Subject: Mine clearance vehicle, ten a year

We clear sea mines for ports, wind farms and navies, and build our own field equipment. We need an unmanned underwater vehicle that finds a mine by sonar, hovers beside it in any attitude while an operator looks by camera, and leaves a payload there. We'd build ten a year for our own crews.

It works in the sea down to 500 m, and in straits where the water thins from 1,025 to 1,010 kg/m3. It should run 10 hours at survey speed, where everything together draws 1.2 kW. It must reach 5 knots and hold station in a 1 knot current from the side. The payload weighs up to 250 kg in air and nothing in water. Its carrier, which has its own release, takes eight M10 screws in two rows 144 mm apart, at 0, 140, 300 and 440 mm along each row. Our sonar head is 397 mm wide, 156 deep and 95 high, weighs 14 kg, and has an M8 thread in each end. Our control station works over one optical fibre, of which we need 2.5 km.

In its cradle it may be 3.4 m long, 1.35 m wide and 0.8 m high, and weigh 650 kg without payload. It is lifted with its payload on one hook. Allow twice the weight, the sling 10 degrees aside, and 1.5 against yield. If one dry compartment floods, it must still come up. Crews change batteries and sensors on deck with hand tools.

We aim at 400,000 euros a vehicle without sonar and navigation unit, and 60,000 euros of tooling for the type.

We have machining, sheet metal, welding, woodworking and electronics shops. Suppliers do castings, forgings, mouldings, laminates, extrusions, printing, grinding, plating and pressure tests.

## Design

**1. Turn the targets into loads**

- Depth: 1,025 x 9.81 x 500 = 5.0 MPa.
- Hook: my goal is 540 kg in air, but my tally with oil and leads is 585 kg, so I load the hook with that. 2 x (585 + 250) x 9.81 = 16.4 kN.
- Energy: 1.2 kW x 10 h = 12 kWh.
- 1 knot from the side: 136 Pa on about 1.6 m2 with payload, at a drag coefficient of 1.1, is 240 N.
- 5 knots ahead: 3.4 kPa x 0.6 m2 x 0.6 = 1.2 kN.

**2. Let the sea into the hull**

One dry hull is the alternative. A tube 500 mm across and 2 m long needs a 20 mm aluminium wall to stay near 64 MPa. It weighs about 160 kg without ends, and one leak floods some 330 L. I choose a flooded hull, 1.0 m wide and 0.46 m deep, with syntactic foam for lift and four small dry housings. About 366 L of foam at 350 kg/m3 lifts 366 x (1.025 - 0.35) = 247 kg. The housings' waists are 194 mm outside and 178.8 inside on the long ones: 5.0 x 194 / (2 x 7.6) = 64 MPa.

**3. Eight fixed propellers, and none through the battery cover**

A torpedo shape with fins steers only while it moves, so it can't hover. Swivelling thrusters need fewer motors, but add joints and seals. I fix eight propellers:

- Two in ducts astern, toed in 8 degrees, for surge and yaw.
- Two side tunnels, rising 32 degrees outward, for sway: 2 x 165 x cos 32 = 280 N against 240.
- Two bow and two aft tunnels, for heave, pitch and roll.

Upright aft tunnels would pierce the cover over the batteries. Mine run from belly to transom at 38 degrees, and the cover lifts off freely.

The centre of buoyancy lies only about 4 mm over the centre of mass, so holding any attitude takes at most 585 x 9.81 x 0.0042 = 24 N m. The bow pair alone gives about 119 N m in roll (2 x 165 N x 0.36 m). In pitch, the aft pair's 200 N of lift against the bow pair, 1.46 m away, gives nearly 300 N m.

**4. Fill motors and batteries with oil**

A dry motor would have 5 MPa across its shaft seal. Oil behind a rubber bladder leaves the seal almost no pressure difference. Direct drive saves a gearbox and its noise:

| | Propeller takes | Motor gives, rated / peak |
|---|---|---|
| Stern, 1,400 rpm | 31 N m | 34 / 70 N m |
| Tunnel, 2,000 rpm | 1.9 N m | 1.9 / 2.4 N m |

At 70 N m the stern's 8 mm drive pin sees 70,000 / 24 / 50.3 = 58 MPa in shear. A pair of 6205 bearings takes the 1,200 N of thrust. The 19 mm arm under the motor bends by 1,200 N x 87 mm = 104 N m, or 16 MPa at the transom.

The four battery modules fill 40 L. In dry tubes of 180 mm bore they would need 1.6 m of tube even without gaps. They go into oil-filled acetal cases under rubber lids. In series they give 207 V and 4 x 51.8 x 84 = 17.4 kWh. At 48 V the two stern motors would draw over 200 A; at 207 V it is about 48 A.

**5. Stand the batteries in pairs to save length**

Four cases end to end take 1.6 m; two each side, on edge, take 0.4 m. The other layout would add 1.2 m to a vehicle that measures 3.09 m, and break the 3.4 m limit. The antenna is an 88 mm head on a short foot, which leaves 0.1 m under the height limit.

**6. Put the beams over the payload's screws**

The carrier's rows are 144 mm apart, so two lengthwise beams of 12.7 mm plate stand at 72 mm each side of the middle. Payload rails bolt up into them, and a deck rail with the lifting hoop bolts down on them.

The hoop is 23.8 mm titanium grade 2 rod. I estimate 162 MPa in it at 16.4 kN with the sling aside. Stainless 316 would have 205 / 162 = 1.3 against yield, which is too little; grade 2 has 275 / 162 = 1.7. Grade 5 would allow a thinner rod, but has to be bent hot. A bar under each leg spreads its 8.2 kN: 4.1 kN x 40 mm / 1,590 mm3 = 103 MPa.

**7. Weights for thin water, and one to drop**

Four lead weights of 2.55 kg sit under the centre of buoyancy, open from below. With them the vehicle floats by about 3 kg at 1,025 kg/m3. Without them it floats by about 4 kg at 1,010.

The largest dry housing takes in under 6 kg of water, even if it were empty. The 6.2 kg drop weight frees 5.6 kg, and 2.4 kg of lift remain at 500 m: 8 kg together. A leak opens the contactors and, a minute later, lets the weight go if the vehicle is below 5 m.

**8. A nose that draws off its plugs**

The sonar hangs on its two end threads in a chin bay, with a shimmed 1.5 mm gap each side. Six latches and two guide pins hold the nose. Its leads have loops, so it is set down before they are unplugged. The fibre leaves through a tube that ends behind propellers and tail plane.

**9. Spend tooling only where shape needs it**

Seven laminated shells a vehicle mean seventy lay-ups a year. Injection tools for metre-long shells would exceed the tooling aim. Formed ASA sheet needs one simple mould a shell, and the flooded hull puts no sea pressure on it. Other tools are wax dies for the stern propellers and small moulds for the bladders.

**How the pieces are made**

- Frame: 6061-T6 plate, laser cut and TIG welded; tapped or drilled in jigs, mostly after welding.
- Shells: ASA, formed, routed, drilled. Tunnels: PVC pressure pipe, sawn and routed.
- Foam: sawn blocks with straight sides.
- Motor bodies and housings: turned aluminium, hard anodised, sealed by O-rings. Shafts: 316, ground and chromed under the seal.
- Stern propellers: investment cast A356. Tunnel propellers, cheeks and lamp bezels: sintered PA12.
- Guards: bent and welded 316.

**Bought parts and leads**

Motors' stators and rotors, bearings, seals, stern drives, battery modules, sensors, latches and wet-mate connectors are bought. The fibre spool holds 3 km. Every lead is moulded to its plugs. Leads run aft between the beams in rubber combs; only the two stern motors' leads come out through the transom.

**Assembly and service**

1. Weld two frames, dowel and bolt them together.
2. Fit trim weights, window floats, housings and batteries.
3. Fit most of the other floats, then tunnels with their thrusters, then the floats over the aft tunnels.
4. Bolt on deck rail and hoop, and proof-load the hoop to 16.4 kN.
5. Close the shells, latch the nose, fit stern thrusters, guards and tail plane.
6. Trim in a tank.

In each motor the tail bearing is pressed on before the shaft seal, while the cone's nose is open to an anvil. For service, the cover lifts off with its floats and frees the batteries.

**Check against the brief**

- 500 m: to be tested; housing tubes at 64 MPa.
- 1,010 to 1,025 kg/m3: met by my tally in one water at a time, to be confirmed in the tank. With the weights on it sinks by 6 kg at 1,010. A dive through both leaves them off, and the thrusters hold 12 kg down at 1,025; the power for that is to be worked out.
- 10 hours: not shown yet. Modules of 64 Ah would run 11 hours with new cells run flat, and a tenth of ageing would use that up. Mine of 84 Ah give 4 x 51.8 x 84 x 0.8 x 0.9 = 12.5 kWh when aged to 80%, the usual end of life, and with a tenth left in the cells. That is 4% over the need, and cold takes some of it: a maker must state the capacity at sea temperature, or the modules must grow. Each holds 4,350 Wh in 23 kg; pouch cells of 250 Wh/kg would take 17.4 kg of that. Whether a maker has them in this size and weight is to be checked.
- 5 knots: to be tested; 2.4 kN at standstill against 1.2 kN of drag, and thrust falls with speed, so it must first be worked out at 2.6 m/s.
- 1 knot from the side: to be tested; the margin is small, and the side pair sits about 0.5 m ahead of the middle, so the stern pair has to hold the yaw. If 280 N fall short, the bow pair can add up to 2 x 165 x cos 55 = 189 N, as far as the side and aft pairs can balance its roll.
- Any attitude: met by the sums above without payload; to be tested with one, whose own centres of mass and buoyancy I don't know and must ask for. In roll, 119 - 24 = 95 N m allow 39 mm between them at 250 kg.
- Payload and sonar interfaces: payload met, with M10 threads at 0, 140, 300 and 440 mm in rows 144 mm apart. Sonar open: the 397 mm head fits its 400 mm bay, but the camera needs two M6 threads under it, and the chin bar a step in its front. The brief names neither; unless the buyer confirms them, camera and bar must move.
- Fibre: met, 3 km against 2.5.
- Size: met, 3.09 x 1.21 x 0.70 m against 3.4 x 1.35 x 0.8.
- Mass: met by tally, 585 kg against 650, though 45 over my own goal.
- Lifting: missed until the whole path is summed, and then to be proof-loaded; hoop 1.7, bars 2.3 while both legs pull alike, and less with the sling aside. The deck rail, its screws, the frames' bolted joint, the payload rails and the welds aren't summed here. These and the bars must be summed with the sling 10 degrees aside, and strengthened wherever they fall below 1.5.
- Flooded housing: lift met on paper, 8 kg against 6. To be tested that the weight falls free, since a flooded nose housing, 1 m ahead of the centre of mass, tips the vehicle steeply nose down. If it sticks, it needs a spring to push it out.
- Hand tools on deck: met for sonar and camera, and for the batteries and the velocity log if the cradle lets a long key in from below, and the log out. Missed for the transponder, which is bonded into the nose and needs a screwed seat. Bonded floats lie over the log's bracket, so that no key reaches it from above. The log therefore hangs on a plate, which four M5 screws hold from below. The belly opening lets plate and key past, and the lead has 0.2 m of slack. The plate sets the log 5 mm below the keel.
- Cost and tooling: not costed, so both aims stay open until they are. Formed shells, pipe tunnels and laser-cut plate serve both.

Weak spots I accept:

- Tunnel motors have no torque to spare at full speed.
- The vehicle hangs about 8 degrees tail down.
- Stern blades excite their mount near 800 rpm, so the drives skip 720 to 880.
- The tail plane is no foot: the vehicle needs its cradle.

One I don't accept: permanent magnets in eight motors and in the drop weight's release, and the wide loop of the battery leads, give a magnetic signature that I haven't reduced. It could set off a mine near people, so the magnets must be screened or compensated, and the leads rerouted to cancel their fields, until the vehicle's field, measured at rest and at full power, stays below what such mines react to.

The model below has neither the magnetic changes nor any strengthening that the lifting sums may ask for, and its release waits for both, the sums included, and for the open points above.

design.py (build123d, millimetres) builds the pieces and their assembly, and ends with product, the parts list, where each made piece names the folder of its shop programs. Part 1 of 5:

FILE: design.py
"""A mine countermeasure vehicle. x to port, y aft from the nose, z up; the fins reach FIN_DEPTH below z = 0.
Out of the water it hangs by its hoop, or lies in a cradle on its payload rails: the tail plane is no foot."""
import math
from collections import defaultdict
from functools import cache
from typing import NamedTuple

from build123d import *


HALF, SPLIT, DECK, KEEL = 500, 365, 564, 100
CROWN_R, BELLY_R, SIDE_R, SHOULDER_R = 1700, 850, 1200, 70
WALL, SEAM, BOND = 5.8, 1.5, 0.15  # the wall is what the sheet thins to
NOSE_SEAM, COVER_SEAM, JOINT, TAPER, TRANSOM = 562, 1285, 1292, 1700, 2235
RISE_R = 3180  # the belly rises on this arc aft of TAPER
NOSE_DRAFT, NOSE_BROW, NOSE_ROUND = 1.3, 300, 0.6
NOSE_FULL = (2.9, 2.7, 2.2)  # how blunt the nose is in plan, above and below
CHANNEL, CHANNEL_END = 85, 1746
DECK_VENT, COVER_VENT, VENT_D = (440, 772), (436, 1347), 20
NOSE_VENT, NOSE_VENT_D = (172, 175), 30
RECESS_R, RECESS_X, RECESS_Y = 118, 90, (1020, 1085)
PAN_SQUARE, INLET_X = 60, 175
CUTTER_R = 7  # inside corners of routed openings
MOUTH_BLEND = ((-1, 5.2), (2.5, 2.6), (7, 0.8), (14, -0.4))  # out from a tunnel's bore, and under the skin. It is no deeper than the sheet
GUARD_SLOT = (496.5, 20)  # x and width: the cover lifts off the guards' bushes, behind the posts

# ---- Nose fittings
BAY, BAY_Z, BAY_GAP = 200, (206, 306), 1.5  # the gap round sonar and chin bar is shimmed at their screws
SLOT, SLOT_TOP, SLOT_BACK, SLOT_FLANGE = 27, 487, 58, 15
STRIP, STRIP_Y = 80, 266
HORN_FOOT, HORN_LEAN, HORN_L, HORN_D = (0, 29, 273), 11, 221, (30, 66)
HORN_RIM, HORN_WAIST = (3, 14), (32, 70)  # the rim's bevel; diameter and height where the flare begins
SADDLE_Z, SADDLE_H, SADDLE_FRONT, SADDLE_BACK, SADDLE_HOLE = 170, 44, 18, 63, 26  # along the horn, and back from its axis
BAR_W, BAR_T, BAR_SCREW, TONGUE = 34.925, 9.525, 11, (125, 345)
CHEEK_FRONT, CHEEK_FOOT, CHEEK_TOP, CHEEK_SEAT, CHEEK_ROUND = 10, 190, 354, 218, 5
TRUNNION, TRUNNION_D, TRUNNION_T = (38, 236), 42, 12
SONAR_Y, SONAR_TOP, SONAR_X, SONAR_FOOT = (14, 52, 170), 302, BAY - BAY_GAP, BAY_Z[0] + BAY_GAP
CAMERA_X, CAMERA_SCREW_Y, CAMERA_LEAD = (45, 198), 66, (120, 195)
CAMERA_SCREW_X = (100, 170)
LAMP, BEZEL_D, LAMP_D, LAMP_L, LAMP_SCREW_R = (335, 327), 84, 56, 50, 52
LAMP_SCREW_TURNS, LAMP_BACK_SCREW = (90, 210, 330), 17
TRANSPONDER, TRANSPONDER_D, TRANSPONDER_H, TRANSPONDER_BORE = (-176, 250), 92, 32, 92.075  # a 3 5/8 inch hole saw
DECK_LATCH_X, BELLY_LATCH_X = (210, 425), (210,)
LATCH_Y, KEEPER_Y, LATCH_SCREW = 535, 569.5, 9
LATCH_PAD, LATCH_PAD_T, LATCH_BED = (14, 12, 20.6), 6.35, 0.4  # half width, reach ahead of the screws and aft to the bow frame; thickness; glue
GUIDE_X, GUIDE_D, GUIDE_SHANK, GUIDE_L, GUIDE_TIP = 470, 18, 16, 70, (6, 30)
SOCKET_X, SOCKET_L, SOCKET_H, SOCKET_SCREW = 454, 76, 104, (528, 40)
LOOP_END = 480  # of the leads that go to the nose

# ---- Frame, all
PLATE, HEAVY, LIGHT = 12.7, 19.05, 4.76
BOW_FRAME = 556
BEAM_X, BEAM_FOOT = 72, 112
BEAM_IN, BEAM_OUT = BEAM_X - PLATE / 2, BEAM_X + PLATE / 2
MID_RIB, BATTERY_RIB, STERN_RIB = 1031, 1720, 2066
KNEE, KNEE_X, KNEE_FOOT = 779, 160, 520
LUG = (25.4, 17, 15.875)
LUG_Y, EXTENSION_Y, SIDE_SCREW = JOINT - PLATE - LUG[1] / 2, JOINT + PLATE / 2, 35
SHELL_SCREW_X = {KNEE: ((145,), ()), MID_RIB: ((250, 400), (200, 380)), LUG_Y: ((145, 400), (145, 360)), EXTENSION_Y: ((145, 400), (145, 360)),
                 BATTERY_RIB: ((145, 400), (145, 360)), STERN_RIB: ((145, 424), (360,))}  # on the deck, and on the belly
WEB_WINDOWS, WEB_R = {"web": ((1322, 1512), 180, (228, 410)), "aft web": ((1744, 1902), 140, (172, 410))}, 10  # where they start, width, height
RIB_WINDOW, HOUSING_WINDOW, TRAY_WINDOWS = (105, 290, 215, 505), 96, (((100, 205), (235, 335)), 45)  # the tray's: from x to x, and the margin at each end
FLOAT_BAR, FLOAT_BOLT, FLOAT_SEAT, FLOAT_NOTCH = (232, 150, 195), (65, 180), 50, 26
TRUNK_Z = (425, 515)  # cable windows in the beams
LANES, TRUNK_LEVEL, LANE_CABLES = (56, 42, 24, 8), (456, 482), {56: (6,), 42: (14, 8), 24: (14, 8), 8: (10,), -8: (6, 6), -24: (14, 8), -42: (14, 8)}
COMB_Y, COMB_Z, COMB_T, COMB_SLIT, EXIT_GROMMET = (820, 1030, 1510, 1720), (440, 492), 12, 4, (14, 30, 36)
JOINT_BOLTS, JOINT_DOWEL = ((36, 408), (36, 140), (445, 430), (445, 300)), (455, 365)
ARM_X, ARM_ROOT, ARM_WEB = (320, 425), 2300, (2520, 54, 12)
LOG_Y, LOG_D, LOG_H, LOG_SCREW = 630, 88, 110, 24
LOG_PLATE_SCREW, LOG_HEAD_HOLE = (42, 30), 13  # the plate's screws, beside the log; the bracket's holes round the heads of the log's own
DROP_Y, DROP_D, DROP_H = 738, 100, 70
DEPTH_SWITCH_X, DEPTH_SWITCH, DEPTH_SWITCH_HOLE = -36, (16, 30), 26  # on the release: diameter, height
SPOOL_Z, SPOOL_D, SPOOL_L, SPOOL_SCREW, SPOOL_FLANGE = 256, 110, 145, 50, (62, 6)
FIBRE_TUBE, FIBRE_Y, HANGER_Y, HANGER = (12.7, 1.6), (2226, 3040), (2412, 2806), (14, 12, 16)  # hanger: half its stem, its bar, the reach below the tube
TRIM, TRIM_T, TRIM_SCREW = (120, 80), (24, 6), 30  # weights and plates
KEEL_TRIM, KEEL_WEIGHTS, BOW_TRIM, BOW_PLATES = (1400, 206), 4, ((-255, 215), (255, 215)), (2, 0)
ANODE, ANODE_D, ANODE_T = (96, 192), 60, 20
BUSH_D, BUSH_L = 16, 11
PAYLOAD_Y, PAYLOAD_BOLT_Y, PAYLOAD_TAP_Y = (1060, 1700), (1090, 1240, 1520, 1670), (1160, 1300, 1460, 1600)
PAYLOAD_W, PAYLOAD_H = 25.4, 19.05

# ---- Deck fittings
RAIL_W, RAIL_T, RAIL_TOP = 168, 9.53, 552
BEAM_TOP = RAIL_TOP - RAIL_T
RAIL_SLOTS, RAIL_SLOT_W = ((720, 838), (852, 1298), (1346, 1427), (1475, 1555)), 11
RAIL_SCREW_Y = (610, 830, 1060, 1245, 1340, 1480, 1700)
EYE_Y, EYE_ROD = (1322, 1451), 23.812  # the rod is this stout because it is of grade 2, which bends cold
EYE_KNEE, EYE_SLOPE, EYE_R = 583, 37, (48, 48)
EYE_FOOT, EYE_THREAD_D, EYE_THREAD, EYE_WASHER = 487, 24, 79, (25, 44, 4)  # the washer's bore, outside and thickness
EYE_BAR, EYE_BAR_BORE = (100, 50.8, 19.05), 24.5
EYE_DIP, EYE_DIP_Y = 4, (1240, 1280, 1470, 1495)  # the antenna's lead dips under the hoop's legs
BEACON_X, BEACON_D, BEACON_L, BEACON_Y = -45, 46, 148, (637, 1147)
BEACON_BUTTON, BEACON_CAP, BEACON_LENS = (16, 3), 14, BEACON_L - 38
STRAP_Y, STRAP_W, STRAP_SCREW, STRAP_FOOT, STRAP_GAP = (662, 706, 1172), 20, 32.5, 8, 0.3
CLEAT_Y, CLEAT_H, CLEAT_T, CLEAT_SCREW = 1600, 56, 6.35, (13, 36)
CLEAT_BEND, CLEAT_FOOT, CLEAT_W, CLEAT_PRONG = 10, 48, 45, 8
MAST, MAST_D, MAST_TOP, MAST_SCREW, HEAD_D, HEAD_H = (-251, 1654), 48, 577, 18, 70, 88
MAST_BACKING = (110, 525)  # diameter, underside
WELL_X, WELL_Y, WELL_TOP = 215, (895, 1210), 540
ISOLATOR, ISOLATOR_D, ISOLATOR_SCREW, ISOLATOR_H = (150, 1075), 44, 30, 14
HANDLE_Y, HANDLE_T, HANDLE_SCREW = (-118, 97), 10, 10


# ---- Thrusters: direct drives that run in oil. z lies along the shaft, 0 at the sleeve's propeller end. Insides
# The oil in the motors and the battery cases is left out, and so are the bearings' balls
class Motor(NamedTuple):
    od: float  # sleeve
    bore: float  # the sleeve's, round the stator
    spigot: float
    winding: float
    stack: float
    stator_bore: float
    gap: float
    rotor_bore: float
    journal: float
    track: float  # under the seal and the propeller
    shoulder: float  # the rotor's
    race: float  # ball bearing's outside
    wide: float
    inner_ring: float
    bore_clip: tuple  # DIN 472: thickness, groove, groove width, lug, web, hole, gap
    shaft_clip: tuple  # DIN 471: the same
    wave: tuple  # wave washer behind the tail bearing: outside, bore, sheet, working height
    seal: float
    cord: tuple  # O-ring: bore, cord, groove, groove width
    relief: tuple  # the sleeve is bored wider as far as its screw holes, which the O-ring passes free: diameter, depth
    collar: float
    collar_l: float
    flat: float
    step: tuple  # shoulder that carries shroud or duct: diameter, z
    pilot: tuple  # diameter, z of the nose
    mount: tuple  # screws in the shoulder: thread, circle, count
    screw: tuple  # radial screws: thread, count, distance from the sleeve's end
    chamber: float
    body: float
    port: float
    dome: float
    cap_screw: tuple  # circle, count
    hub: tuple  # propeller hub: diameter, from, to
    short: float  # the shaft ends so far under the spinner
    pin: tuple
    spinner: float
    end_screw: float

    @property
    def length(self):
        return 2 * (self.spigot + 3 + self.winding) + self.stack

    @property
    def stack_z(self):
        return -(self.length + self.stack) / 2

    @property
    def bearing_z(self):
        return -self.spigot + 2 * self.bore_clip[0] + 2

    @property
    def tail_bearing_z(self):
        return -self.length + self.spigot - self.wide

    @property
    def spring_z(self):
        return self.tail_bearing_z - self.wave[3] + SPRING_PRESS

    @property
    def clip_z(self):
        return self.bearing_z - self.bore_clip[0] - PAIR_PLAY

    @property
    def back(self):
        return -self.length - self.body

    @property
    def port_z(self):
        return -self.length - self.body / 2 - 1

    @property
    def pin_z(self):
        return self.hub[1] + self.pin[0] / 2 + 1


TUNNEL = Motor(od=70, bore=60, spigot=14, winding=6, stack=40, stator_bore=42, gap=0.5, rotor_bore=14, journal=10, track=9, shoulder=16, race=26, wide=8, inner_ring=15.1,
               bore_clip=(1.2, 27.2, 1.3, 4.7, 2.8, 2, 5.3), shaft_clip=(1, 9.6, 1.1, 3.3, 1.8, 1.5, 2.4), wave=(25.6, 21.4, 0.3, 1.4),
               seal=22, cord=(56, 2, 56.8, 2.65), relief=(61.2, 6.6),
               collar=70, collar_l=7, flat=32, step=(54, 20), pilot=(32, 27), mount=(4, 43, 3), screw=(3, 3, 4.5), chamber=46, body=30, port=12,
               dome=24, cap_screw=(61, 4), hub=(34, 29, 53), short=0, pin=(3, 20), spinner=12, end_screw=4)
STERN = Motor(od=152, bore=140, spigot=20, winding=12, stack=90, stator_bore=104, gap=0.8, rotor_bore=32, journal=25, track=24, shoulder=36, race=52, wide=15, inner_ring=33.6,
              bore_clip=(2, 55, 2.15, 6.7, 4.7, 2.5, 7.6), shaft_clip=(1.2, 23.9, 1.3, 4.4, 3, 2, 4.2), wave=(51.6, 43.5, 0.6, 2.4),
              seal=40, cord=(135, 3, 135.2, 3.6), relief=(141.6, 10.3),
              collar=165, collar_l=30, flat=77, step=(120, 48), pilot=(74, 85), mount=(6, 96, 6), screw=(5, 6, 7), chamber=106, body=50, port=24,
              dome=42, cap_screw=(138, 6), hub=(70, 87, 137), short=2, pin=(8, 50), spinner=22, end_screw=8)
SPRING_PRESS, PAIR_PLAY = 0.2, 0.15  # the washers are 3.2 and 4.8 high when free, and take up the stack's 0.8 either way; end play of the bearing pair
HUB_PLAY, HUB_RING, HUB_RECESS = 0.4, (20, 3), (26.6, 2)  # a tunnel propeller under its spinner; the O-ring there, and its recess
SEAL_RAMP = 20  # degrees, from a relief to the bore that an O-ring seals in
SEAL_W, BLADDER_T, BLADDER_SEAT, CAP_FLANGE, FOOT_SCREW = 7, 2, 1.6, 7, 16
SHROUD_BORE, SHROUD_D, SHROUD_L, SHROUD_FLANGE, SHROUD_WEB, SHROUD_CIRCLE, SHROUD_HUB, SHROUD_STRUT = 166, 172, 44, 187.5, 8, 180, 58, 8
DUCT_BORE, DUCT_D, DUCT_L, DUCT_ROUNDS, DUCT_BOLT_SEAT, STRUT_T, STRUT_SCREW = 292, 316, 130, (8, 3), 14, 9.53, 22
VANE_T, VANE_Y, VANE_Z, VANE_BEND, VANE_SCREW_Z, VANE_STRAP = 4.76, 16, (205, 275), 7.5, (128, 152), (-10, 8, 116)
# Blades: tip diameter, pitch, and sections (radius, half width, thickness)
TUNNEL_BLADE = (162, 100, ((12, 11, 9), (35, 18, 7), (58, 27, 4), (84, 33, 2.5)))  # takes 1.9 N m at 2000 rpm, and gives 165 N
STERN_BLADE = (286, 240, ((24, 18, 14), (62, 32, 11), (105, 54, 7), (147, 72, 4.5)))  # takes 31 N m at 1400 rpm, and gives 1200 N
BLADES, BLADE_EDGE = 3, 2
DUCT_FRONT, TOE = (392, 2592, 398), 8
ARM_TOP = DUCT_FRONT[2] - STERN.flat

# ---- Tunnels: the seat of the shroud, and the axis' angle above the horizontal on its way out
BOW_TUNNEL, BOW_SLOPE = (408, 678, 375), -55
SIDE_TUNNEL, SIDE_SLOPE = (419, 905, 391), 32
AFT_TUNNEL, AFT_SLOPE = (200, 2140, 277), 38
LINER_D, LINER_WALL, LINER_L, LEAD_HOLE, LEAD_DEPTH = 200, 4.9, 396, 25, 200  # PVC pressure pipe, whose bore may be as small as 188.8
LEAD_GROMMET = (8, LEAD_HOLE, 30)
MOUTH_D, LINER_ROOM = LINER_D - 2 * LINER_WALL, WALL + 0.3
LEDGE_T, LEDGE_L, LEDGE_SPIGOT = 6, 45, 188.4
CHOCK_W, CHOCK_T, CHOCK_Z, AFT_CHOCK_Z = 100, 20, (-110, -30), (-70, 40)

# ---- Tail
GUARD_D, GUARD_WALL = 19.05, 1.6
HOOP_FOOT, HOOP_SPAN, HOOP_R, HOOP_TOP, HOOP_END = (55, 2862), 542, (200, 230), 590, 315
RIB_GRIP = 0.7  # the end plug's ribs over the tube's bore
HOOP_X = HOOP_FOOT[0] + HOOP_SPAN * math.cos(math.radians(TOE))
POST_X, POST_W, POST_T, POST_Z, POST_BOLT_Z = 501, 19.05, 15.875, (280, 467), (325, 430)
GUARD_RAIL_Z, STAY_KNEE, STAY_TOP = 455, (2420, 80), 338
FOOT_T, FOOT_BOLT = 6.35, 30
BOOM_W, BOOM_H, BOOM_T, BOOM_TOP, BOOM_END = 152.4, 50.8, 6.35, 375, 2910
FIN_T, FIN_BOLT_Y, FIN_DEPTH = 6.35, (2500, 2860), 35
FIN_X = round(HOOP_X - GUARD_D / 2 - FIN_T, 2)
WING_Y, WING_Z, WING_T, WING_R, WING_SLOPE, WING_L = 2400, 26, 1.52, 20.5, 4.3, (558, 540)
WING_SCREWS, WING_RIB_END, WING_CORE_END = ((2408, 47), (2550, 42), (2690, 37)), 2810, 2850
PYLON_T, PYLON_BAR, PYLON_LEG, PYLON_LEG_Y, PYLON_SCREWS = 15.88, 50, 30, (2420, 2798), (60, 30)
SKEG_X, SKEG_SEAT, SKEG_HOLE, SKEG_BOLTS, SKEG_BOLT_Z = 186, PYLON_T / 2 + 94, 26, (-110, 80), 215  # the bolts lie so far from the middle

# ---- Pressure housings, all. z lies along the tube, 0 on the blind cap's outer face
HOUSING_D, HOUSING_ID, HOUSING_BORE, HOUSING_L, SHORT_HOUSING_L = 203.2, 177.8, 180, 270, 165
HONED_BORE, WAIST_D, WAIST_END, WAIST_RAMP = 178.8, 194, 38, 20  # where a cold plate bears; between the caps the tube is turned thinner
LID_FLANGE, LID_SPIGOT, LID_SCREW, LID_GROOVES, LID_GROOVE = 12, 28, 8, (15, 21.2), (174.4, 4.15)
LID_RELIEF, PRY_GROOVE, CAP_DISH = (182, 11.5), (195, 3), (160, 12)  # diameter, depth
LID_T = LID_FLANGE + LID_SPIGOT
HOUSING_X, HOUSING_Z, FUSE_HOUSING = (215, 0, -215), 385, (1160, 300)
HOUSING_BOLT, PORT_CIRCLE, PORTS, VENT_PORT = 44, 130, (20, 24, 24, 20, 20, 20, 20, 20), (0, -28)
RACK_T, RACK_W, RACK_FLANGE, RACK_SCREW, RACK_BEND = 3.04, 177.5, (80, 38), (22, 26), 4
RACK_WIRE, GROMMET = (76, 180), (9, 12, 13.5)  # bore, groove, flange
COLD_T, COLD_R, COLD_Z, COLD_BEVEL, PAD = 15.875, 87.5, (43, 233.5), 6, (184, 15, 2.5)
CONVERTER_PAD = (76, 52, 10)
UNIT_FOOT = RACK_T / 2 + COLD_T
RACK_TOP = 2 * LID_FLANGE + HOUSING_L - LID_T
BOARD, BOARD_T, BOARD_HOLE, BOARD_Z, STANDOFF_L = (130, 64), 1.6, (60, 27), (78, 146, 214), 12
BOARD_PLUGS = ((-47.5, 25), (16.5, -25), (-47, -26.5), (-12, -26.5))  # supply, motor, CAN, Hall sensors or leak probes
SUPERVISOR_PLUGS, PLUG_H = ((16.5, 25), (42.5, 25), (7, -26.5)), (8.5, 6.5)  # coils, lamps, depth; height of power and signal plugs
PROBE, PROBE_Y = (30, 8, 4), -80
LONG_UNIT, SHORT_UNIT, UNIT_W, UNIT_SCREW = (103, 114, 44), (196, 60, 36), 110, 10  # z, length, height
SWITCH_PLATE, PILLAR_X, PILLAR_L, BRANCH_FUSE = (176, 6.35), 78, 100, (62, 40, 18)
SWITCH_LID = 2 * LID_FLANGE + SHORT_HOUSING_L - LID_T
SWITCH_FLOOR = SWITCH_LID - PILLAR_L
CONTACTOR, CONTACTOR_EAR, FUSE_Y = (42, 22), 35, -48
SMALL_FUSE, PRECHARGER, RELAY, MODULE_EAR, MODULE_W = (-20, 20), (64, 50), (-72.5, 60), 25, 38  # y, height

# ---- Batteries, all. z rises from the case's floor to its lid
CASE, CASE_WALL, CASE_FLOOR, CASE_R = (400, 280, 127), 15, 15, 16
CASE_X, CASE_Y, TRAY_TOP, TRAY_X = (82, 225), 1509, 200, 355
CASE_EYE = 190
CASE_PORT, CASE_PORT_Z, CASE_FOOT, KEY_HOLE = 85, 85, ((CASE[0] - CASE_WALL) / 2, (25, 100)), 14
MEMBRANE_T, MEMBRANE_SET, CASE_LIP, CLAMP_T = 3, 2.5, 2.5, 4.76
CASE_SEAT = CASE[2] - MEMBRANE_SET
POLE_Y, POLE_D, POLE_THREAD, POLE_BAY = 79, 20, 15, (40, 66, 72)  # a module's terminal; its bay: width, back, floor
LUG_PALM, LUG_BARREL, LUG_REACH = (14, 2, 8.4), (9, 7, 13), 27  # ring terminal: width, thickness, hole; outside, bore, length; from the hole to its end

# ---- Buoyancy blocks, all: outline across the hull (x, z), from y, to y
FOAM_DENSITY = 350  # kg/m3: syntactic foam of glass microspheres, rated for 1000 m. At 500 m it shrinks 0.4 %, and the water 0.2 %
UNDER_COVER = ((88, 516), (374, 516.4), (302, 531.3), (231, 542.6), (160, 550.8), (88, 556.1))
FOAM_ACROSS = {
    "nose": (((320, 222), (400, 252), (450, 290), (450, 451), (425, 480), (320, 503)), 330, BOW_FRAME),
    "bow": (((BEAM_OUT, 114), (250, 149), (392, 210), (159, 548), (92, 554), (BEAM_OUT, 533)), 585, 670),
    "side": (((BEAM_OUT, 303), (398, 503), (232, 532), (BEAM_OUT, 532)), 787, 897),
    "waist": (((232, 143), (452, 243), (488, 290), (488, 445), (445, 494), (232, 538)), MID_RIB + PLATE / 2, 1262),
    "flank": (((366, 200), (452, 243), (488, 290), (488, 445), (445, 494), (366, 512)), 1322, BATTERY_RIB - PLATE / 2),
    "quarter": (((305, 188), (452, 264), (487, 308), (487, 445), (445, 494), (305, 526)), BATTERY_RIB + PLATE / 2, STERN_RIB - PLATE / 2 - 1),
    "transom": (((305, 324), (487, 324), (487, 445), (445, 494), (305, 526)), STERN_RIB + PLATE / 2, TRANSOM - PLATE - 1),
    "counter": (((BEAM_OUT, 474), (303, 474), (303, 528), (190, 545), (BEAM_OUT, 554)), STERN_RIB + PLATE / 2, TRANSOM - PLATE - 1),
    "spine": (((1 - BEAM_IN, 494), (BEAM_IN, 494), (BEAM_IN, 554), (1 - BEAM_IN, 554)), CHANNEL_END + 4, TRANSOM - PLATE - 1),
    "brow": (((105, 490), (318, 490), (318, 514), (215, 533), (105, 545)), 330, BOW_FRAME),
    "temple": (((325, 296), (420, 296), (440, 335), (440, 425), (405, 468), (325, 484)), 235, 330),
    "belly": (((1 - BEAM_IN, 296), (BEAM_IN, 296), (BEAM_IN, 434), (1 - BEAM_IN, 434)), 715, 1052),
    "stern": (((1 - BEAM_IN, 316), (BEAM_IN, 316), (BEAM_IN, 438), (1 - BEAM_IN, 438)), 2085, TRANSOM - PLATE - 6),
    "arm": (((305, 214), (430, 262), (470, 298), (305, 298)), STERN_RIB + PLATE / 2, TRANSOM - PLATE - 1),
    "deck": (UNDER_COVER, 1328, 1597),
    "aft deck": (UNDER_COVER, 1598, 1690),
    "bilge": (((BEAM_OUT, 113), (200, 133), (340, 181), (340, 190), (BEAM_OUT, 190)), 1330, 1688),
    "starboard": (((-231, 196), (-BEAM_OUT, 196), (-BEAM_OUT, 488), (-231, 488)), MID_RIB + PLATE / 2, 1262),
    "shelf": (((-231, 488), (-BEAM_OUT, 488), (-BEAM_OUT, 536), (-95, 553), (-160, 549), (-231, 540)), MID_RIB + PLATE / 2, 1192),
    "bay": (((BEAM_OUT, 114), (218, 140), (218, 194), (BEAM_OUT, 194)), MID_RIB + PLATE / 2, 1262),
    "chine": (((235, 143), (350, 186), (452, 243), (484, 285), (484, 308), (235, 152)), 787, MID_RIB - PLATE / 2),
    "crown": (((BEAM_OUT, 527), (303, 527), (303, 529), (231, 541), (160, 549), (BEAM_OUT, 554)), CHANNEL_END + 1, 2059),
    "joint": (((105, 243), (133, 215), (316, 215), (410, 280), (410, 452), (105, 484)), 1264, JOINT + PLATE),
    "chin": (((-190, 158), (-75, 137), (75, 137), (190, 158), (190, 246), (-190, 246)), 330, BOW_FRAME),
    "log": (((9, 296), (BEAM_IN, 296), (BEAM_IN, 434), (9, 434)), 586, 692),
    "rib": (((RIB_WINDOW[0] + 8, RIB_WINDOW[2] + 0.3), (RIB_WINDOW[1] - 8, RIB_WINDOW[2] + 0.3), (RIB_WINDOW[1] - 0.3, RIB_WINDOW[2] + 8), (RIB_WINDOW[1] - 3, RIB_WINDOW[3] - 3),
             (RIB_WINDOW[0] + 3, RIB_WINDOW[3] - 3), (RIB_WINDOW[0] + 0.3, RIB_WINDOW[2] + 8)), MID_RIB - PLATE / 2 + 0.3, MID_RIB + PLATE / 2 - 0.3),
    "forehead": (((-100, TONGUE[1] + 1), (265, TONGUE[1] + 1), (265, 442), (195, 470), (70, 490), (-100, 488)), SLOT_BACK + 4, 134),
    "boom": (((-69, BOOM_TOP - BOOM_H), (69, BOOM_TOP - BOOM_H), (69, BOOM_TOP - BOOM_T), (-69, BOOM_TOP - BOOM_T)), 2240, 2810),
}
# and outline along it (y, z), from x, to x
FOAM_ALONG = {
    "keel": (((1470, 114), (1700, 114), (2050, 134), (2050, 430), (1470, 430)), 1 - BEAM_IN, BEAM_IN),
    "fore keel": (((1322, 222), (1469, 222), (1469, 430), (1322, 430)), 1 - BEAM_IN, BEAM_IN),
    "sump": (((1005, 113), (1262, 113), (1262, 194), (1005, 194)), 1 - BEAM_IN, BEAM_IN),
    "rail": (((770, 495), (1190, 495), (1190, BEAM_TOP), (770, BEAM_TOP)), 9, 63),
    "ramp": (((1727, 168), (1826, 168), (1899, 225), (1899, 527), (1727, 527)), BEAM_OUT, 303),
    "saddle": (((1915, 264), (1940, 256), (2059, 349), (2059, 527), (1915, 527)), BEAM_OUT, 303),
    "wedge": (((STERN_RIB + PLATE / 2, 358), (2216, 470), (2216, 473), (STERN_RIB + PLATE / 2, 473)), BEAM_OUT, 303),
    "tail": (((2275, BOOM_TOP), (2810, BOOM_TOP), (2810, 400), (2430, 502), (2275, 388)), -100, 100),
    "skeg": (((2442, 205), (2490, 160), (2728, 160), (2776, 205), (2799, BOOM_TOP - BOOM_H), (2419, BOOM_TOP - BOOM_H)), PYLON_T / 2, SKEG_X),
    **{name: (((y + 11, low), (y + wide - 11, low), (y + wide - 3, low + 8), (y + wide - 3, high - 3), (y + 3, high - 3), (y + 3, low + 8)), BEAM_IN + 0.3, BEAM_OUT - 0.3)
       for name, ((y, _), wide, (low, high)) in WEB_WINDOWS.items()},
}

PITCH = {3: 0.5, 4: 0.7, 5: 0.8, 6: 1, 8: 1.25, 10: 1.5, 12: 1.5, 20: 1.5, 24: 1.5}
CLEAR = {3: 3.4, 4: 4.5, 5: 5.5, 6: 6.6, 8: 9, 10: 11, 24: 26}
SIDES = (1, -1)
STANDING, HANGING = (Align.CENTER, Align.CENTER, Align.MIN), (Align.CENTER, Align.CENTER, Align.MAX)
PORT, AFT, UP = Vector(1, 0, 0), Vector(0, 1, 0), Vector(0, 0, 1)


# ================================================================ Sketches, seats and holes
def sin(degrees):
    return math.sin(math.radians(degrees))


def cos(degrees):
    return math.cos(math.radians(degrees))


def seat(at, out, across=None):
    """A place on a face: z points out of it."""
    return Plane(Vector(at), x_dir=across, z_dir=Vector(out)).location


def normal(place):
    return Plane(place).z_dir


def sunk(places, depth):
    return [place * Pos(0, 0, -depth) for place in places]


def circle_of(d, count, z, out=1, start=0):
    return [Rot(0, 0, start + 360 * k / count) * seat((d / 2, 0, z), UP * out) for k in range(count)]


def radial(d, count, z, start=0):
    return [Rot(0, 0, start + 360 * k / count) * seat((d / 2, 0, z), PORT) for k in range(count)]


def corners_of(a, b):
    return [(i * a, j * b) for i in SIDES for j in SIDES]


def frame_plane(y):
    return Plane.XZ.offset(-y)


def outline(*corners, on=Plane.XY):
    """A closed outline. A third number rounds its corner, or breaks it if it is negative."""
    with BuildSketch() as sketch:
        Polygon(*[corner[:2] for corner in corners], align=None)
        for a, b, *size in corners:
            if size and size[0]:
                vertex = sketch.vertices().sort_by_distance((a, b, 0))[0]
                fillet(vertex, size[0]) if size[0] > 0 else chamfer(vertex, -size[0])
    return on * sketch.sketch


def window(a0, a1, b0, b1, r=0, on=Plane.XY):
    return outline((a0, b0, r), (a1, b0, r), (a1, b1, r), (a0, b1, r), on=on)


def turned(*corners, mode=Mode.ADD):
    """Revolves an outline of (diameter, z) about z."""
    revolve(outline(*[(d / 2, *rest) for d, *rest in corners], on=Plane.XZ), Axis.Z, mode=mode)


def block(x, y, z, mode=Mode.ADD):
    with Locations((sum(x) / 2, sum(y) / 2, sum(z) / 2)):
        Box(abs(x[1] - x[0]), abs(y[1] - y[0]), abs(z[1] - z[0]), mode=mode)


class Bore(NamedTuple):
    kind: str
    at: Location
    size: float
    depth: float
    lead: float  # how far it starts above its seat, on a sloping face
    threaded: float = 0


HOLE_TABLE = []  # the holes of the pieces built so far, as a drawing lists them


def holes(places, entry, *profile):
    HOLE_TABLE.extend(Bore(entry[0], at, *entry[1:]) for at in places)
    tool = Solid.revolve(Face(Wire.make_polygon([(0, d / 2, z) for d, z in profile])), 360, Axis.Z)
    with Locations(*places):
        add(tool, mode=Mode.SUBTRACT)


def drill(places, d, depth, lead=0, kind="drill"):
    holes(places, (kind, d, depth, lead), (0, lead), (d, lead), (d, -depth), (0, -depth))


def ream(places, d, depth):
    drill(places, d, depth, kind="ream")


def countersink(places, thread, depth, lead=0):
    """For an ISO 10642 head."""
    head, d = 2.24 * thread, CLEAR[thread]
    holes(places, ("countersink", thread, depth, lead), (0, lead), (head + 2 * lead, lead), (d, (d - head) / 2), (d, -depth), (0, -depth))


def tap_through(places, thread, depth, threaded=0):
    """threaded: the length of the thread, if the core hole runs on alone."""
    core = [(thread, -threaded), (thread - PITCH[thread], -threaded), (thread - PITCH[thread], -depth)] if threaded else [(thread, -depth)]
    holes(places, ("tap through", thread, depth, 0, threaded), (0, 0), (thread, 0), *core, (0, -depth))


def tap(places, thread, depth, lead=0):
    """A blind thread, with the core hole below it."""
    core, floor = round(thread - PITCH[thread], 1), depth + 3 * PITCH[thread]
    holes(places, ("tap", thread, depth, lead), (0, lead), (thread, lead), (thread, -depth), (core, -depth), (core, -floor), (0, -floor - 0.3 * core))


# ================================================================ Hull lines
def crossing(a, ra, b, rb):
    """Where two circles cross, to port."""
    way = (b - a).normalized()
    along = (ra**2 - rb**2 + (b - a).length ** 2) / (2 * (b - a).length)
    return max((a + way * along + way.cross(UP) * side * math.sqrt(ra**2 - along**2) for side in SIDES), key=lambda p: p.X)


@cache
def girth():
    """The port half of the midship section, keel to deck: centre, radius and the slope of the normal where each arc ends."""
    belly, side, crown = Vector(0, KEEL + BELLY_R), Vector(HALF - SIDE_R, SPLIT), Vector(0, DECK - CROWN_R)
    bilge = crossing(belly, BELLY_R - SHOULDER_R, side, SIDE_R - SHOULDER_R)
    shoulder = crossing(crown, CROWN_R - SHOULDER_R, side, SIDE_R - SHOULDER_R)
    slope = lambda a, b: math.degrees(math.atan2(b.Y - a.Y, b.X - a.X))
    return [(belly, BELLY_R, slope(belly, bilge)), (bilge, SHOULDER_R, slope(side, bilge)), (side, SIDE_R, slope(side, shoulder)),
            (shoulder, SHOULDER_R, slope(crown, shoulder)), (crown, CROWN_R, 90)]


def knuckles(start, end):
    """The turns at which one arc of the section gives way to the next. 0 is the port side, 90 the deck."""
    port = [arc[2] for arc in girth()[:-1]]
    return [start, *sorted(t for k in port for t in (k, 180 - k, 360 + k, -180 - k) if start < t < end), end]


def hull_point(turn, y, inset=0):
    centre, radius, _ = next(arc for arc in girth() if math.degrees(math.asin(sin(turn))) <= arc[2])
    x, z = math.copysign(1, cos(turn)) * centre.X + (radius - inset) * cos(turn), centre.Y + (radius - inset) * sin(turn)
    if y > TAPER and sin(turn) < -1e-9:
        z = KEEL + RISE_R - math.sqrt((KEEL + RISE_R - z) ** 2 - (y - TAPER) ** 2)
    return Vector(x, y, z)


def hull_arcs(start, end, y, inset=0):
    turns, arcs = knuckles(start, end), []
    for a, b in zip(turns, turns[1:]):
        first, middle, last = (hull_point(t, y, inset) for t in (a, (a + b) / 2, b))
        arcs.append(Edge.make_line(first, last) if y > TAPER and sin(a) * sin(b) < 0 else Edge.make_three_point_arc(first, middle, last))
    return arcs


def hull_face(y, inset):
    return Face(Wire(hull_arcs(-90, 270, y, inset)))


def hull_seat(x, y, top):
    """A place on the deck or the belly, square to the section."""
    turn = math.degrees(math.acos(x / CROWN_R)) if top else -math.degrees(math.acos(x / BELLY_R))
    out = Vector(cos(turn), 0, sin(turn))
    return seat(hull_point(turn, y), out, AFT.cross(out))


def swept(face, top):
    """A half section carried along the hull. The belly runs straight as far as TAPER, then on its arc."""
    if top:
        return Solid.extrude(Pos(0, -TAPER, 0) * face, AFT * (TRANSOM + 100))
    axis = Axis((0, TAPER, KEEL + RISE_R), PORT)
    return Solid.extrude(face, AFT * -TAPER).fuse(Solid.make_loft([face.outer_wire().rotate(axis, turn) for turn in (0, 3, 6, 9, 12)]))


@cache
def hull_skin(top):
    start, end = (0, 180) if top else (-180, 0)
    rims = [Edge.make_line(hull_point(t, TAPER), hull_point(t, TAPER, WALL)) for t in (start, end)]
    return swept(Face(Wire(hull_arcs(start, end, TAPER) + hull_arcs(start, end, TAPER, WALL) + rims)), top)


@cache
def hull_room(top, inset):
    start, end = (0, 180) if top else (-180, 0)
    a, b = hull_point(start, TAPER, inset), hull_point(end, TAPER, inset)
    back = UP * (-250 if top else 250)
    return swept(Face(Wire(hull_arcs(start, end, TAPER, inset) + list(Wire.make_polygon([a, a + back, b + back, b], close=False).edges()))), top)


def bluff(y, run, full):
    return (1 - max(1 - y / run, 0) ** full) ** (1 / full)


def nose_point(u, turn, inset=0):
    """The nose is the midship section, drawn in toward the tip; u runs from 0 there to 1 at the seam."""
    if inset:
        along, around = nose_point(u + 1e-4, turn) - nose_point(u - 1e-4, turn), nose_point(u, turn + 1e-3) - nose_point(u, turn - 1e-3)
        return nose_point(u, turn) - along.cross(around).normalized() * inset
    y, mid = NOSE_SEAM * u**3, hull_point(turn, 0)
    lean, high = (NOSE_SEAM - y) * math.tan(math.radians(NOSE_DRAFT)), mid.Z - SPLIT
    above = (1 + math.tanh(high / 60)) / 2
    wide = (1 - lean / HALF) * bluff(y, NOSE_SEAM, NOSE_FULL[0])
    tall = above * (1 - lean / (DECK - SPLIT)) * bluff(y, NOSE_BROW, NOSE_FULL[1]) + (1 - above) * (1 - lean / (SPLIT - KEEL)) * bluff(y, NOSE_SEAM, NOSE_FULL[2])
    corner = math.hypot(mid.X / HALF, high / (above * (DECK - SPLIT) + (1 - above) * (SPLIT - KEEL)))
    softer = 1 + NOSE_ROUND * max(1 - y / NOSE_SEAM, 0) ** 2 * (1 / corner - 1)
    return Vector(mid.X * wide * softer, y, SPLIT + high * tall * softer)


@cache
def nose_body(inset=0):
    turns = knuckles(girth()[0][2], 360 + girth()[0][2])
    stations = [0.1 + 0.05 * k for k in range(19)] + [1.01] * bool(inset)
    rings = []
    for u in stations:
        spans = [[nose_point(u, a + (b - a) * k / 10, inset) for k in range(11)] for a, b in zip(turns, turns[1:])]
        if u in (stations[0], stations[-1]):
            spans = [[Vector(p.X, spans[0][0].Y, p.Z) for p in span] for span in spans]
        rings.append(Wire([Edge.make_spline(span, parameters=list(range(11))) for span in spans]))
    return Solid.make_loft(rings)


def nose_seat(start, way, across=PORT):
    """Where a line from outside meets the nose."""
    at, out = min(nose_body().find_intersection_points(Axis(Vector(start), Vector(way))), key=lambda hit: (hit[0] - Vector(start)).length)
    return seat(at, out, across - out * out.dot(across))


def tunnel_seat(which, side):
    """The ledge of a tunnel: z points out through its mouth, x to the wall that the motor's lead passes."""
    if which == "aft":
        (x, y, z), out, lead = AFT_TUNNEL, (0, cos(AFT_SLOPE), sin(AFT_SLOPE)), (0, -sin(AFT_SLOPE), cos(AFT_SLOPE))
    elif which == "side":
        (x, y, z), out, lead = SIDE_TUNNEL, (side * cos(SIDE_SLOPE), 0, sin(SIDE_SLOPE)), (-side * sin(SIDE_SLOPE), 0, cos(SIDE_SLOPE))
    else:
        (x, y, z), out, lead = BOW_TUNNEL, (side * cos(BOW_SLOPE), 0, sin(BOW_SLOPE)), (side * sin(BOW_SLOPE), 0, -cos(BOW_SLOPE))
    return seat((side * x, y, z), out, lead)


def skin_crossing(start, way, inset):
    """Where a line across the hull leaves its port half, so far under the skin."""
    low = -90
    for centre, radius, high in girth():
        origin = Vector(centre.X, start.Y, centre.Y)
        ahead = (origin - start).dot(way)
        square = ahead**2 - (origin - start).length ** 2 + (radius - inset) ** 2
        hit = start + way * (ahead + math.sqrt(max(square, 0)))
        if square > 0 and low <= math.degrees(math.atan2(hit.Z - origin.Z, hit.X - origin.X)) <= high:
            return hit
        low = high


@cache
def mouth_blend(which, way, side):
    """The rounded lip where a tunnel meets the skin, and the plug of air that ends on it. way: 1 at the mouth that its propeller faces."""
    at = tunnel_seat(which, 1)
    out, turns = normal(at) * way, range(0, 360, 5)
    circle = lambda beyond: [(at * Rot(0, 0, turn) * Pos(MOUTH_D / 2 + beyond, 0, 0)).position for turn in turns]
    ring = lambda points: Wire([Edge.make_spline([(side * p.X, p.Y, p.Z) for p in points], periodic=True, parameters=[*turns, 360])])
    rings = [ring([skin_crossing(p, out, under) for p in circle(beyond)]) for beyond, under in MOUTH_BLEND]
    inner, outer = (ring([p + out * reach for p in circle(MOUTH_BLEND[k][0])]) for k, reach in ((0, -40), (-1, LINER_L)))
    lip, walls = Shell.make_loft(rings), Shell.make_loft([inner, rings[0]]).faces() + Shell.make_loft([rings[-1], outer]).faces()
    return lip.face(), Solid(Shell([lip.face(), *walls, Face(inner), Face(outer)])).fix()


def blend_mouths(side, *mouths):
    for which, way in mouths:
        add(mouth_blend(which, way, side)[1], mode=Mode.SUBTRACT)


def keeper_seats(top):
    return [hull_seat(side * x, KEEPER_Y, top) for x in (DECK_LATCH_X if top else BELLY_LATCH_X) for side in SIDES]


@cache
def latch_seats(top):
    return [nose_seat(at.position + AFT * (LATCH_Y - KEEPER_Y) + normal(at) * 50, -normal(at), Plane(at).x_dir) for at in keeper_seats(top)]


def latch_screws(seats):
    return [at * Pos(side * LATCH_SCREW, 0, 0) for at in seats for side in SIDES]


def shell_screws(y, top):
    """The shells' screws in the frame at y, sunk until the head is flush on the sloping skin. Their heads are painted over"""
    seats = [hull_seat(side * x, y, top) for x in SHELL_SCREW_X[y][not top] for side in SIDES]
    if y == EXTENSION_Y:
        turn = math.degrees(math.asin(SIDE_SCREW / SIDE_R)) * (1 if top else -1)
        seats += [seat(hull_point(t, y), (cos(t), 0, sin(t)), AFT) * Rot(0, 0, 50) for t in (turn, 180 - turn)]
    return sunk(seats, 0.8 * (y == STERN_RIB and not top))


def screws_of_shell(top, aft):
    return [at for y in SHELL_SCREW_X if (y > JOINT) == aft for at in shell_screws(y, top)]


def post_seats(x):
    return [seat((side * x, STERN_RIB, z), PORT * side) for side in SIDES for z in POST_BOLT_Z]


def payload_seats(z):
    return [seat((side * BEAM_X, y, z), -UP) for side in SIDES for y in PAYLOAD_BOLT_Y]


def key_holes():
    """A long key reaches the batteries' feet through the belly, which also drains here."""
    return [hull_seat(side * (x + z), CASE_Y + k * CASE_FOOT[0], False) for side in SIDES for x in CASE_X for z in CASE_FOOT[1] for k in SIDES]


def mast_screws():
    """They run up through backing, cover and foot into the antenna."""
    return [seat((MAST[0], MAST[1] + side * MAST_SCREW, MAST_BACKING[1]), -UP) for side in SIDES]


def on_side(places, side):
    return [at for at in places if at.position.X * side > 0]


# ================================================================ Shells
def bay_opening():
    (low, high), (lead, foot) = BAY_Z, CAMERA_LEAD
    return outline((-BAY, low, CUTTER_R), (lead - 10, low), (lead - 10, foot - 10, CUTTER_R), (lead + 10, foot - 10, CUTTER_R), (lead + 10, low), (BAY, low, CUTTER_R),
                   (BAY, high, CUTTER_R), (SLOT, high), (SLOT, SLOT_TOP, CUTTER_R), (-SLOT, SLOT_TOP, CUTTER_R), (-SLOT, high), (-BAY, high, CUTTER_R), on=frame_plane(-1))


def strip_opening():
    return window(-STRIP, STRIP, STRIP_Y, NOSE_SEAM + 20, CUTTER_R, Plane.XY.offset(DECK + 1))


def channel_opening():
    return window(-CHANNEL, CHANNEL, JOINT - 20, CHANNEL_END, CUTTER_R, Plane.XY.offset(DECK + 1))


def recess_opening():
    """Like the two below, it is cut square to the skin."""
    return window(-RECESS_R, RECESS_R, RECESS_Y[0] - RECESS_R, RECESS_Y[1] + RECESS_R, RECESS_R - 1, Plane(hull_seat(RECESS_X, 0, True)))


def side_inlet(side):
    """Both side tunnels draw through one opening in the belly"""
    near, far = side * (PAN_SQUARE + 120), side * (PAN_SQUARE - INLET_X)
    return window(min(near, far), max(near, far), SIDE_TUNNEL[1] - 90, SIDE_TUNNEL[1] + 90, 80, Plane(hull_seat(side * PAN_SQUARE, 0, False)))


def log_opening(side):
    """The log looks down through it, and comes out with its plate; the drop weight falls out."""
    r, square = DROP_D / 2 + 4, side * PAN_SQUARE
    return window(square - r, square + r, LOG_Y - LOG_D / 2 - 3, DROP_Y + r, 12, Plane(hull_seat(square, 0, False)))


def trim_opening():
    return window(-TRIM[1] / 2 - 5, TRIM[1] / 2 + 5, KEEL_TRIM[0] - TRIM[0] / 2 - 5, KEEL_TRIM[0] + TRIM[0] / 2 + 5, 12, Plane.XY.offset(KEEL - 1))


def aft_inlet(side):
    return window(side * AFT_TUNNEL[0] - 80, side * AFT_TUNNEL[0] + 80, 1830, 2110, 75, Plane.XY.offset(KEEL - 1))


@cache
def lamp_seat(side):
    return nose_seat((side * LAMP[0], -50, LAMP[1]), AFT)


@cache
def lamp_screws(side):
    lamp = lamp_seat(side)
    return [nose_seat((lamp * Pos(LAMP_SCREW_R * cos(t), LAMP_SCREW_R * sin(t), 30)).position, -normal(lamp)) for t in LAMP_SCREW_TURNS]


@cache
def transponder_seat():
    return nose_seat((*TRANSPONDER, DECK + 50), -UP)


@cache
def socket_screws(side):
    y, z = SOCKET_SCREW
    return [nose_seat((side * 2 * HALF, y, SPLIT + k * z), PORT * -side, AFT) for k in SIDES]


def nose_vents():
    return [nose_seat((side * NOSE_VENT[0], NOSE_VENT[1], DECK + 50), -UP) for side in SIDES]


@cache
def make_nose():
    with BuildPart() as nose:
        add(nose_body())
        add(nose_body(WALL), mode=Mode.SUBTRACT)
        extrude(bay_opening(), 260, dir=AFT, mode=Mode.SUBTRACT)
        extrude(strip_opening(), 40, dir=-UP, mode=Mode.SUBTRACT)
        drill([lamp_seat(side) for side in SIDES], BEZEL_D + 1, 30, 1)
        countersink([at * Rot(0, 0, 20) for side in SIDES for at in lamp_screws(side)], 4, WALL + 2, 1)
        drill([transponder_seat()], TRANSPONDER_BORE, 14, 1)
        drill(nose_vents(), NOSE_VENT_D, 10, 1)
        drill(latch_screws(latch_seats(True) + latch_seats(False)), CLEAR[4], WALL + 2, 1)
        countersink([at * Rot(0, 0, 180) for side in SIDES for at in socket_screws(side)], 4, WALL + 2, 1)
    return nose.part

@cache
def make_deck(side):
    with BuildPart() as deck:
        add(hull_skin(True))
        block((side * CHANNEL, side * 2 * HALF), (NOSE_SEAM + SEAM, COVER_SEAM - SEAM / 2), (SPLIT + SEAM / 2, 2 * DECK), Mode.INTERSECT)
        drill([tunnel_seat("bow", side)], MOUTH_D, LINER_L, LINER_L)
        drill([tunnel_seat("side", side)], MOUTH_D, 0, LINER_L)
        blend_mouths(side, ("bow", 1), ("bow", -1), ("side", 1))
        if side > 0:
            extrude(recess_opening(), 40, both=True, mode=Mode.SUBTRACT)
        drill([hull_seat(side * DECK_VENT[0], DECK_VENT[1], True)], VENT_D, 10, 1)
        drill(on_side(latch_screws(keeper_seats(True)), side), CLEAR[4], WALL + 2, 1)
        countersink(on_side(screws_of_shell(True, False), side), 6, WALL + 2, 2)
    return deck.part


@cache
def make_pan(side):
    with BuildPart() as pan:
        add(hull_skin(False))
        block((side * SEAM / 2, side * 2 * HALF), (NOSE_SEAM + SEAM, COVER_SEAM - SEAM / 2), (0, SPLIT - SEAM / 2), Mode.INTERSECT)
        drill([tunnel_seat(which, side) for which in ("bow", "side")], MOUTH_D, 0, LINER_L)
        blend_mouths(side, ("bow", 1), ("side", 1))
        for opening in (side_inlet(side), log_opening(side)):
            extrude(opening, 40, both=True, mode=Mode.SUBTRACT)
        drill([at for at in on_side(payload_seats(KEEL), side) if at.position.Y < JOINT], BUSH_D + 1, 14)
        drill(on_side(latch_screws(keeper_seats(False)), side), CLEAR[4], WALL + 2, 1)
        countersink(on_side(screws_of_shell(False, False), side), 6, WALL + 2, 2)
    return pan.part


@cache
def make_cover():
    (x, d), high = GUARD_SLOT, POST_BOLT_Z[1] + BUSH_D / 2 + 1 - SPLIT
    with BuildPart() as cover:
        add(hull_skin(True))
        block((-2 * HALF, 2 * HALF), (COVER_SEAM + SEAM / 2, TRANSOM), (SPLIT + SEAM / 2, 2 * DECK), Mode.INTERSECT)
        extrude(channel_opening(), 40, dir=-UP, mode=Mode.SUBTRACT)
        drill([hull_seat(side * COVER_VENT[0], COVER_VENT[1], True) for side in SIDES], VENT_D, 10, 1)
        holes([seat((side * x, STERN_RIB, SPLIT), -UP) for side in SIDES], ("drill", d, high - 0.5, 0), (0, 0), (d, 0), (d, -high), (0, -high - 0.3 * d))
        drill([Pos(*MAST, DECK)], LEAD_HOLE, 40)
        drill(mast_screws(), CLEAR[4], 25)
        countersink(screws_of_shell(True, True), 6, WALL + 2, 2)
    return cover.part


@cache
def make_aft_pan():
    with BuildPart() as pan:
        add(hull_skin(False))
        block((-2 * HALF, 2 * HALF), (COVER_SEAM + SEAM / 2, TRANSOM), (0, SPLIT - SEAM / 2), Mode.INTERSECT)
        for opening in (aft_inlet(1), aft_inlet(-1), trim_opening()):
            extrude(opening, 120, dir=UP, mode=Mode.SUBTRACT)
        drill([at for at in payload_seats(KEEL) if at.position.Y > JOINT], BUSH_D + 1, 14)
        drill(key_holes(), KEY_HOLE, 10, 1)
        drill([at for at in post_seats(HALF) if at.position.Z < SPLIT], BUSH_D + 1, 12)
        countersink(screws_of_shell(False, True), 6, WALL + 2, 2)
    return pan.part


def shroud_screws(z):
    return circle_of(SHROUD_CIRCLE, 4, z, start=45)


@cache
def make_ledge():
    """It couples a tunnel's two pipes and carries the thruster by its shroud."""
    with BuildPart() as ledge:
        turned((SHROUD_BORE, 0), (LINER_D, 0), (LINER_D, -LEDGE_T), (LEDGE_SPIGOT, -LEDGE_T), (LEDGE_SPIGOT, -LEDGE_L, -0.8), (LEDGE_SPIGOT - 4, -LEDGE_L), (SHROUD_BORE, -12))
        drill(shroud_screws(0), 5, 10)
    return ledge.part


@cache
def make_chock(which):
    """Two of them bed a tunnel on the frame beside it, which lies toward +x."""
    reach = {"bow": BOW_TUNNEL[1] - BOW_FRAME - HEAVY, "side": MID_RIB - PLATE / 2 - SIDE_TUNNEL[1], "aft": AFT_TUNNEL[0] - BEAM_OUT}[which]
    with BuildPart() as chock:
        with BuildSketch():
            add(window(0, reach, -CHOCK_W / 2, CHOCK_W / 2))
            Circle(LINER_D / 2 + 0.05, mode=Mode.SUBTRACT)
        extrude(amount=CHOCK_T)
    return chock.part


@cache
def make_throat(which, side=1):
    """From the ledge in to the far opening, through which a hand plugs in the motor. The plug passes the hole, and a split grommet shuts it."""
    inside = tunnel_seat(which, side).inverse()
    with BuildPart() as throat:
        turned((MOUTH_D, -LEDGE_T), (LINER_D, -LEDGE_T), (LINER_D, -LINER_L), (MOUTH_D, -LINER_L))
        add(inside * hull_room(which == "bow", LINER_ROOM), mode=Mode.INTERSECT)
        if which == "side":
            split(bisect_by=Plane(inside * Plane.YZ.offset(BEAM_OUT).location), keep=Keep.TOP)
        drill(radial(LINER_D, 1, -LEAD_DEPTH), LEAD_HOLE, 12)
    return throat.part


@cache
def make_mouth(which):
    """From the ledge out to the skin; the aft ones pass through the transom."""
    inside = tunnel_seat(which, 1).inverse()
    with BuildPart() as mouth:
        turned((MOUTH_D, 0), (LINER_D, 0), (LINER_D, LINER_L), (MOUTH_D, LINER_L))
        if which == "aft":
            split(bisect_by=Plane(inside * frame_plane(TRANSOM).location), keep=Keep.TOP)
        else:
            add(inside * Solid.extrude(hull_face(0, LINER_ROOM), AFT * JOINT), mode=Mode.INTERSECT)
    return mouth.part


# ================================================================ Nose fittings
def horn_seat():
    return Pos(HORN_FOOT) * Rot(HORN_LEAN, 0, 0)


def horn_screw(back=SADDLE_BACK):
    """In the horn's own frame: it draws the horn into the saddle, from behind."""
    return seat((0, back, SADDLE_Z), AFT, UP)


def bar_screws(x):
    return [horn_seat() * seat((side * x, k * BAR_SCREW, -BAR_T / 2), PORT * side) for side in SIDES for k in SIDES]


def trunnions(x):
    return [seat((side * x, *TRUNNION), PORT * side) for side in SIDES]


def camera_screws(z):
    return [seat((x, CAMERA_SCREW_Y, z), -UP) for x in CAMERA_SCREW_X]


@cache
def make_slot_liner():
    """Its tongue lies over the sonar, which can then not swing on its trunnions when the vehicle rolls over. Its saddle takes a line's pull from the horn
    to the nose: 1200 N at the horn's head are 1560 N here, and 360 N at the foot. Tongue and saddle are"""
    half = SLOT + SLOT_FLANGE
    with BuildPart() as liner:
        block((-half, half), (0, SLOT_BACK + 4), (BAY_Z[1], SLOT_TOP + 10))
        extrude(window(-SLOT, SLOT, BAY_Z[0], SLOT_TOP, CUTTER_R, frame_plane(0)), SLOT_BACK, dir=AFT, mode=Mode.SUBTRACT)
        with Locations(horn_seat() * horn_screw()):
            Box(SADDLE_H, 2 * SLOT, SADDLE_BACK - SADDLE_FRONT, align=HANGING)
        split(bisect_by=frame_plane(SLOT_BACK + 4), keep=Keep.TOP)
        add(nose_body(WALL), mode=Mode.INTERSECT)
        add(horn_seat() * horn_blank(), mode=Mode.SUBTRACT)
        drill([horn_seat() * horn_screw()], SADDLE_HOLE, 0, 12)
        drill([horn_seat() * horn_screw()], CLEAR[8], SADDLE_BACK)
        (reach, high), foot, back = TONGUE, SONAR_TOP + 1, SLOT_BACK + 2
        extrude(outline((back, foot), (reach, foot), (reach, foot + 6), (back, high), on=Plane.YZ), half, both=True)
    return liner.part


@cache
def make_deck_strip():
    """It closes the channel in the nose from below."""
    with BuildPart() as strip:
        block((-STRIP - 12, STRIP + 12), (STRIP_Y - 6, BOW_FRAME - 1), (BEAM_TOP, DECK))
        add(Pos(0, 0, -BOND) * nose_body(WALL), mode=Mode.INTERSECT)
    return strip.part


@cache
def make_cheek(side):
    with BuildPart() as cheek:
        extrude(outline((21, CHEEK_TOP), (CHEEK_FRONT, 305, 150), (CHEEK_FRONT, CHEEK_FOOT, 30), (260, CHEEK_FOOT), (260, CHEEK_TOP), on=Plane.YZ), 2 * BAY, dir=PORT * side)
        extrude(outline((side * BAY, 0), (side * 218, 0), (side * 228, 70, 250), (side * 290, 260), (side * BAY, 260)), DECK, dir=UP, mode=Mode.INTERSECT)
        fillet([edge for edge in cheek.edges() if abs(edge.center().X) > CHEEK_SEAT and edge.center().Z < CHEEK_TOP - 1 and edge.center().Y < 259
                and (edge.center().Y < 40 or edge.center().Z < CHEEK_FOOT + 1)], CHEEK_ROUND)
        add(Pos(0, -BOND, -BOND) * nose_body(), mode=Mode.SUBTRACT)
        drill(on_side(trunnions(CHEEK_SEAT), side), TRUNNION_D + 0.6, 0, 20)
        drill(on_side(trunnions(CHEEK_SEAT), side), CLEAR[8], 20)
        drill(on_side(bar_screws(CHEEK_SEAT - 2), side), 9.5, 0, 20)
        drill(on_side(bar_screws(CHEEK_SEAT - 2), side), CLEAR[5], 20)
    return cheek.part


@cache
def horn_blank():
    (foot, top), (bevel, high) = HORN_D, HORN_RIM
    with BuildPart() as blank:
        turned((0, 0), (foot, 0, -0.5), (*HORN_WAIST, 900), (top, HORN_L - high), (top - 2 * bevel, HORN_L, -1), (0, HORN_L))
    return blank.part


@cache
def make_horn():
    (waist, start), end = HORN_WAIST, HORN_L - HORN_RIM[1]
    flank = (waist + (HORN_D[1] - waist) * (SADDLE_Z - start) / (end - start)) / 2
    with BuildPart() as horn:
        add(horn_blank())
        tap([seat((0, 0, 0), -UP)], 8, 18)
        tap([horn_screw(round(flank, 1))], 8, 21, 1)
    return horn.part


@cache
def make_chin_bar():
    with BuildPart() as bar:
        Box(2 * SONAR_X, BAR_W, BAR_T, align=HANGING)
        countersink([seat((0, 0, -BAR_T), -UP)], 8, BAR_T)
        tap([horn_seat().inverse() * at for at in bar_screws(SONAR_X)], 5, 11)
    return bar.part


@cache
def make_trunnion_cap():
    with BuildPart() as cap:
        turned((CLEAR[8], 0), (TRUNNION_D, 0, -0.5), (TRUNNION_D, TRUNNION_T, -2), (24, TRUNNION_T, -0.5), (24, TRUNNION_T - 4), (CLEAR[8], TRUNNION_T - 4))
    return cap.part


def lamp_back_screws(z):
    return circle_of(2 * LAMP_BACK_SCREW, 2, z, -1)


@cache
def make_lamp_bezel(side):
    """A cup for the lamp, with a flange that lies against the nose's inner face."""
    inside = lamp_seat(side).inverse()
    with BuildPart() as bezel:
        turned((0, 0), (2 * LAMP_SCREW_R + 16, 0), (2 * LAMP_SCREW_R + 16, -36), (0, -36))
        add(Pos(0, 0, -BOND) * inside * nose_body(WALL), mode=Mode.INTERSECT)
        turned((0, 0), (BEZEL_D, 0, 3), (BEZEL_D, -38), (LAMP_D + 10, -LAMP_L - 6), (0, -LAMP_L - 6))
        drill([Location()], LAMP_D + 0.6, LAMP_L)
        drill([Location()], LEAD_HOLE - 1, 2 * LAMP_L)
        drill(lamp_back_screws(-LAMP_L - 6), CLEAR[4], 6)
        drill([inside * at for at in lamp_screws(side)], 5, WALL + 9)
    return bezel.part


@cache
def make_latch_pad():
    """It backs a latch inside the nose, and seats on the bow frame, so that the latch draws tight."""
    half, fore, aft = LATCH_PAD
    with BuildPart() as pad:
        extrude(window(-half, half, -fore, aft, 3), LATCH_PAD_T, dir=-UP)
        tap_through(latch_screws([HERE]), 4, LATCH_PAD_T)
    return pad.part


def guide_seats():
    return [seat((side * GUIDE_X, BOW_FRAME, SPLIT), -AFT) for side in SIDES]
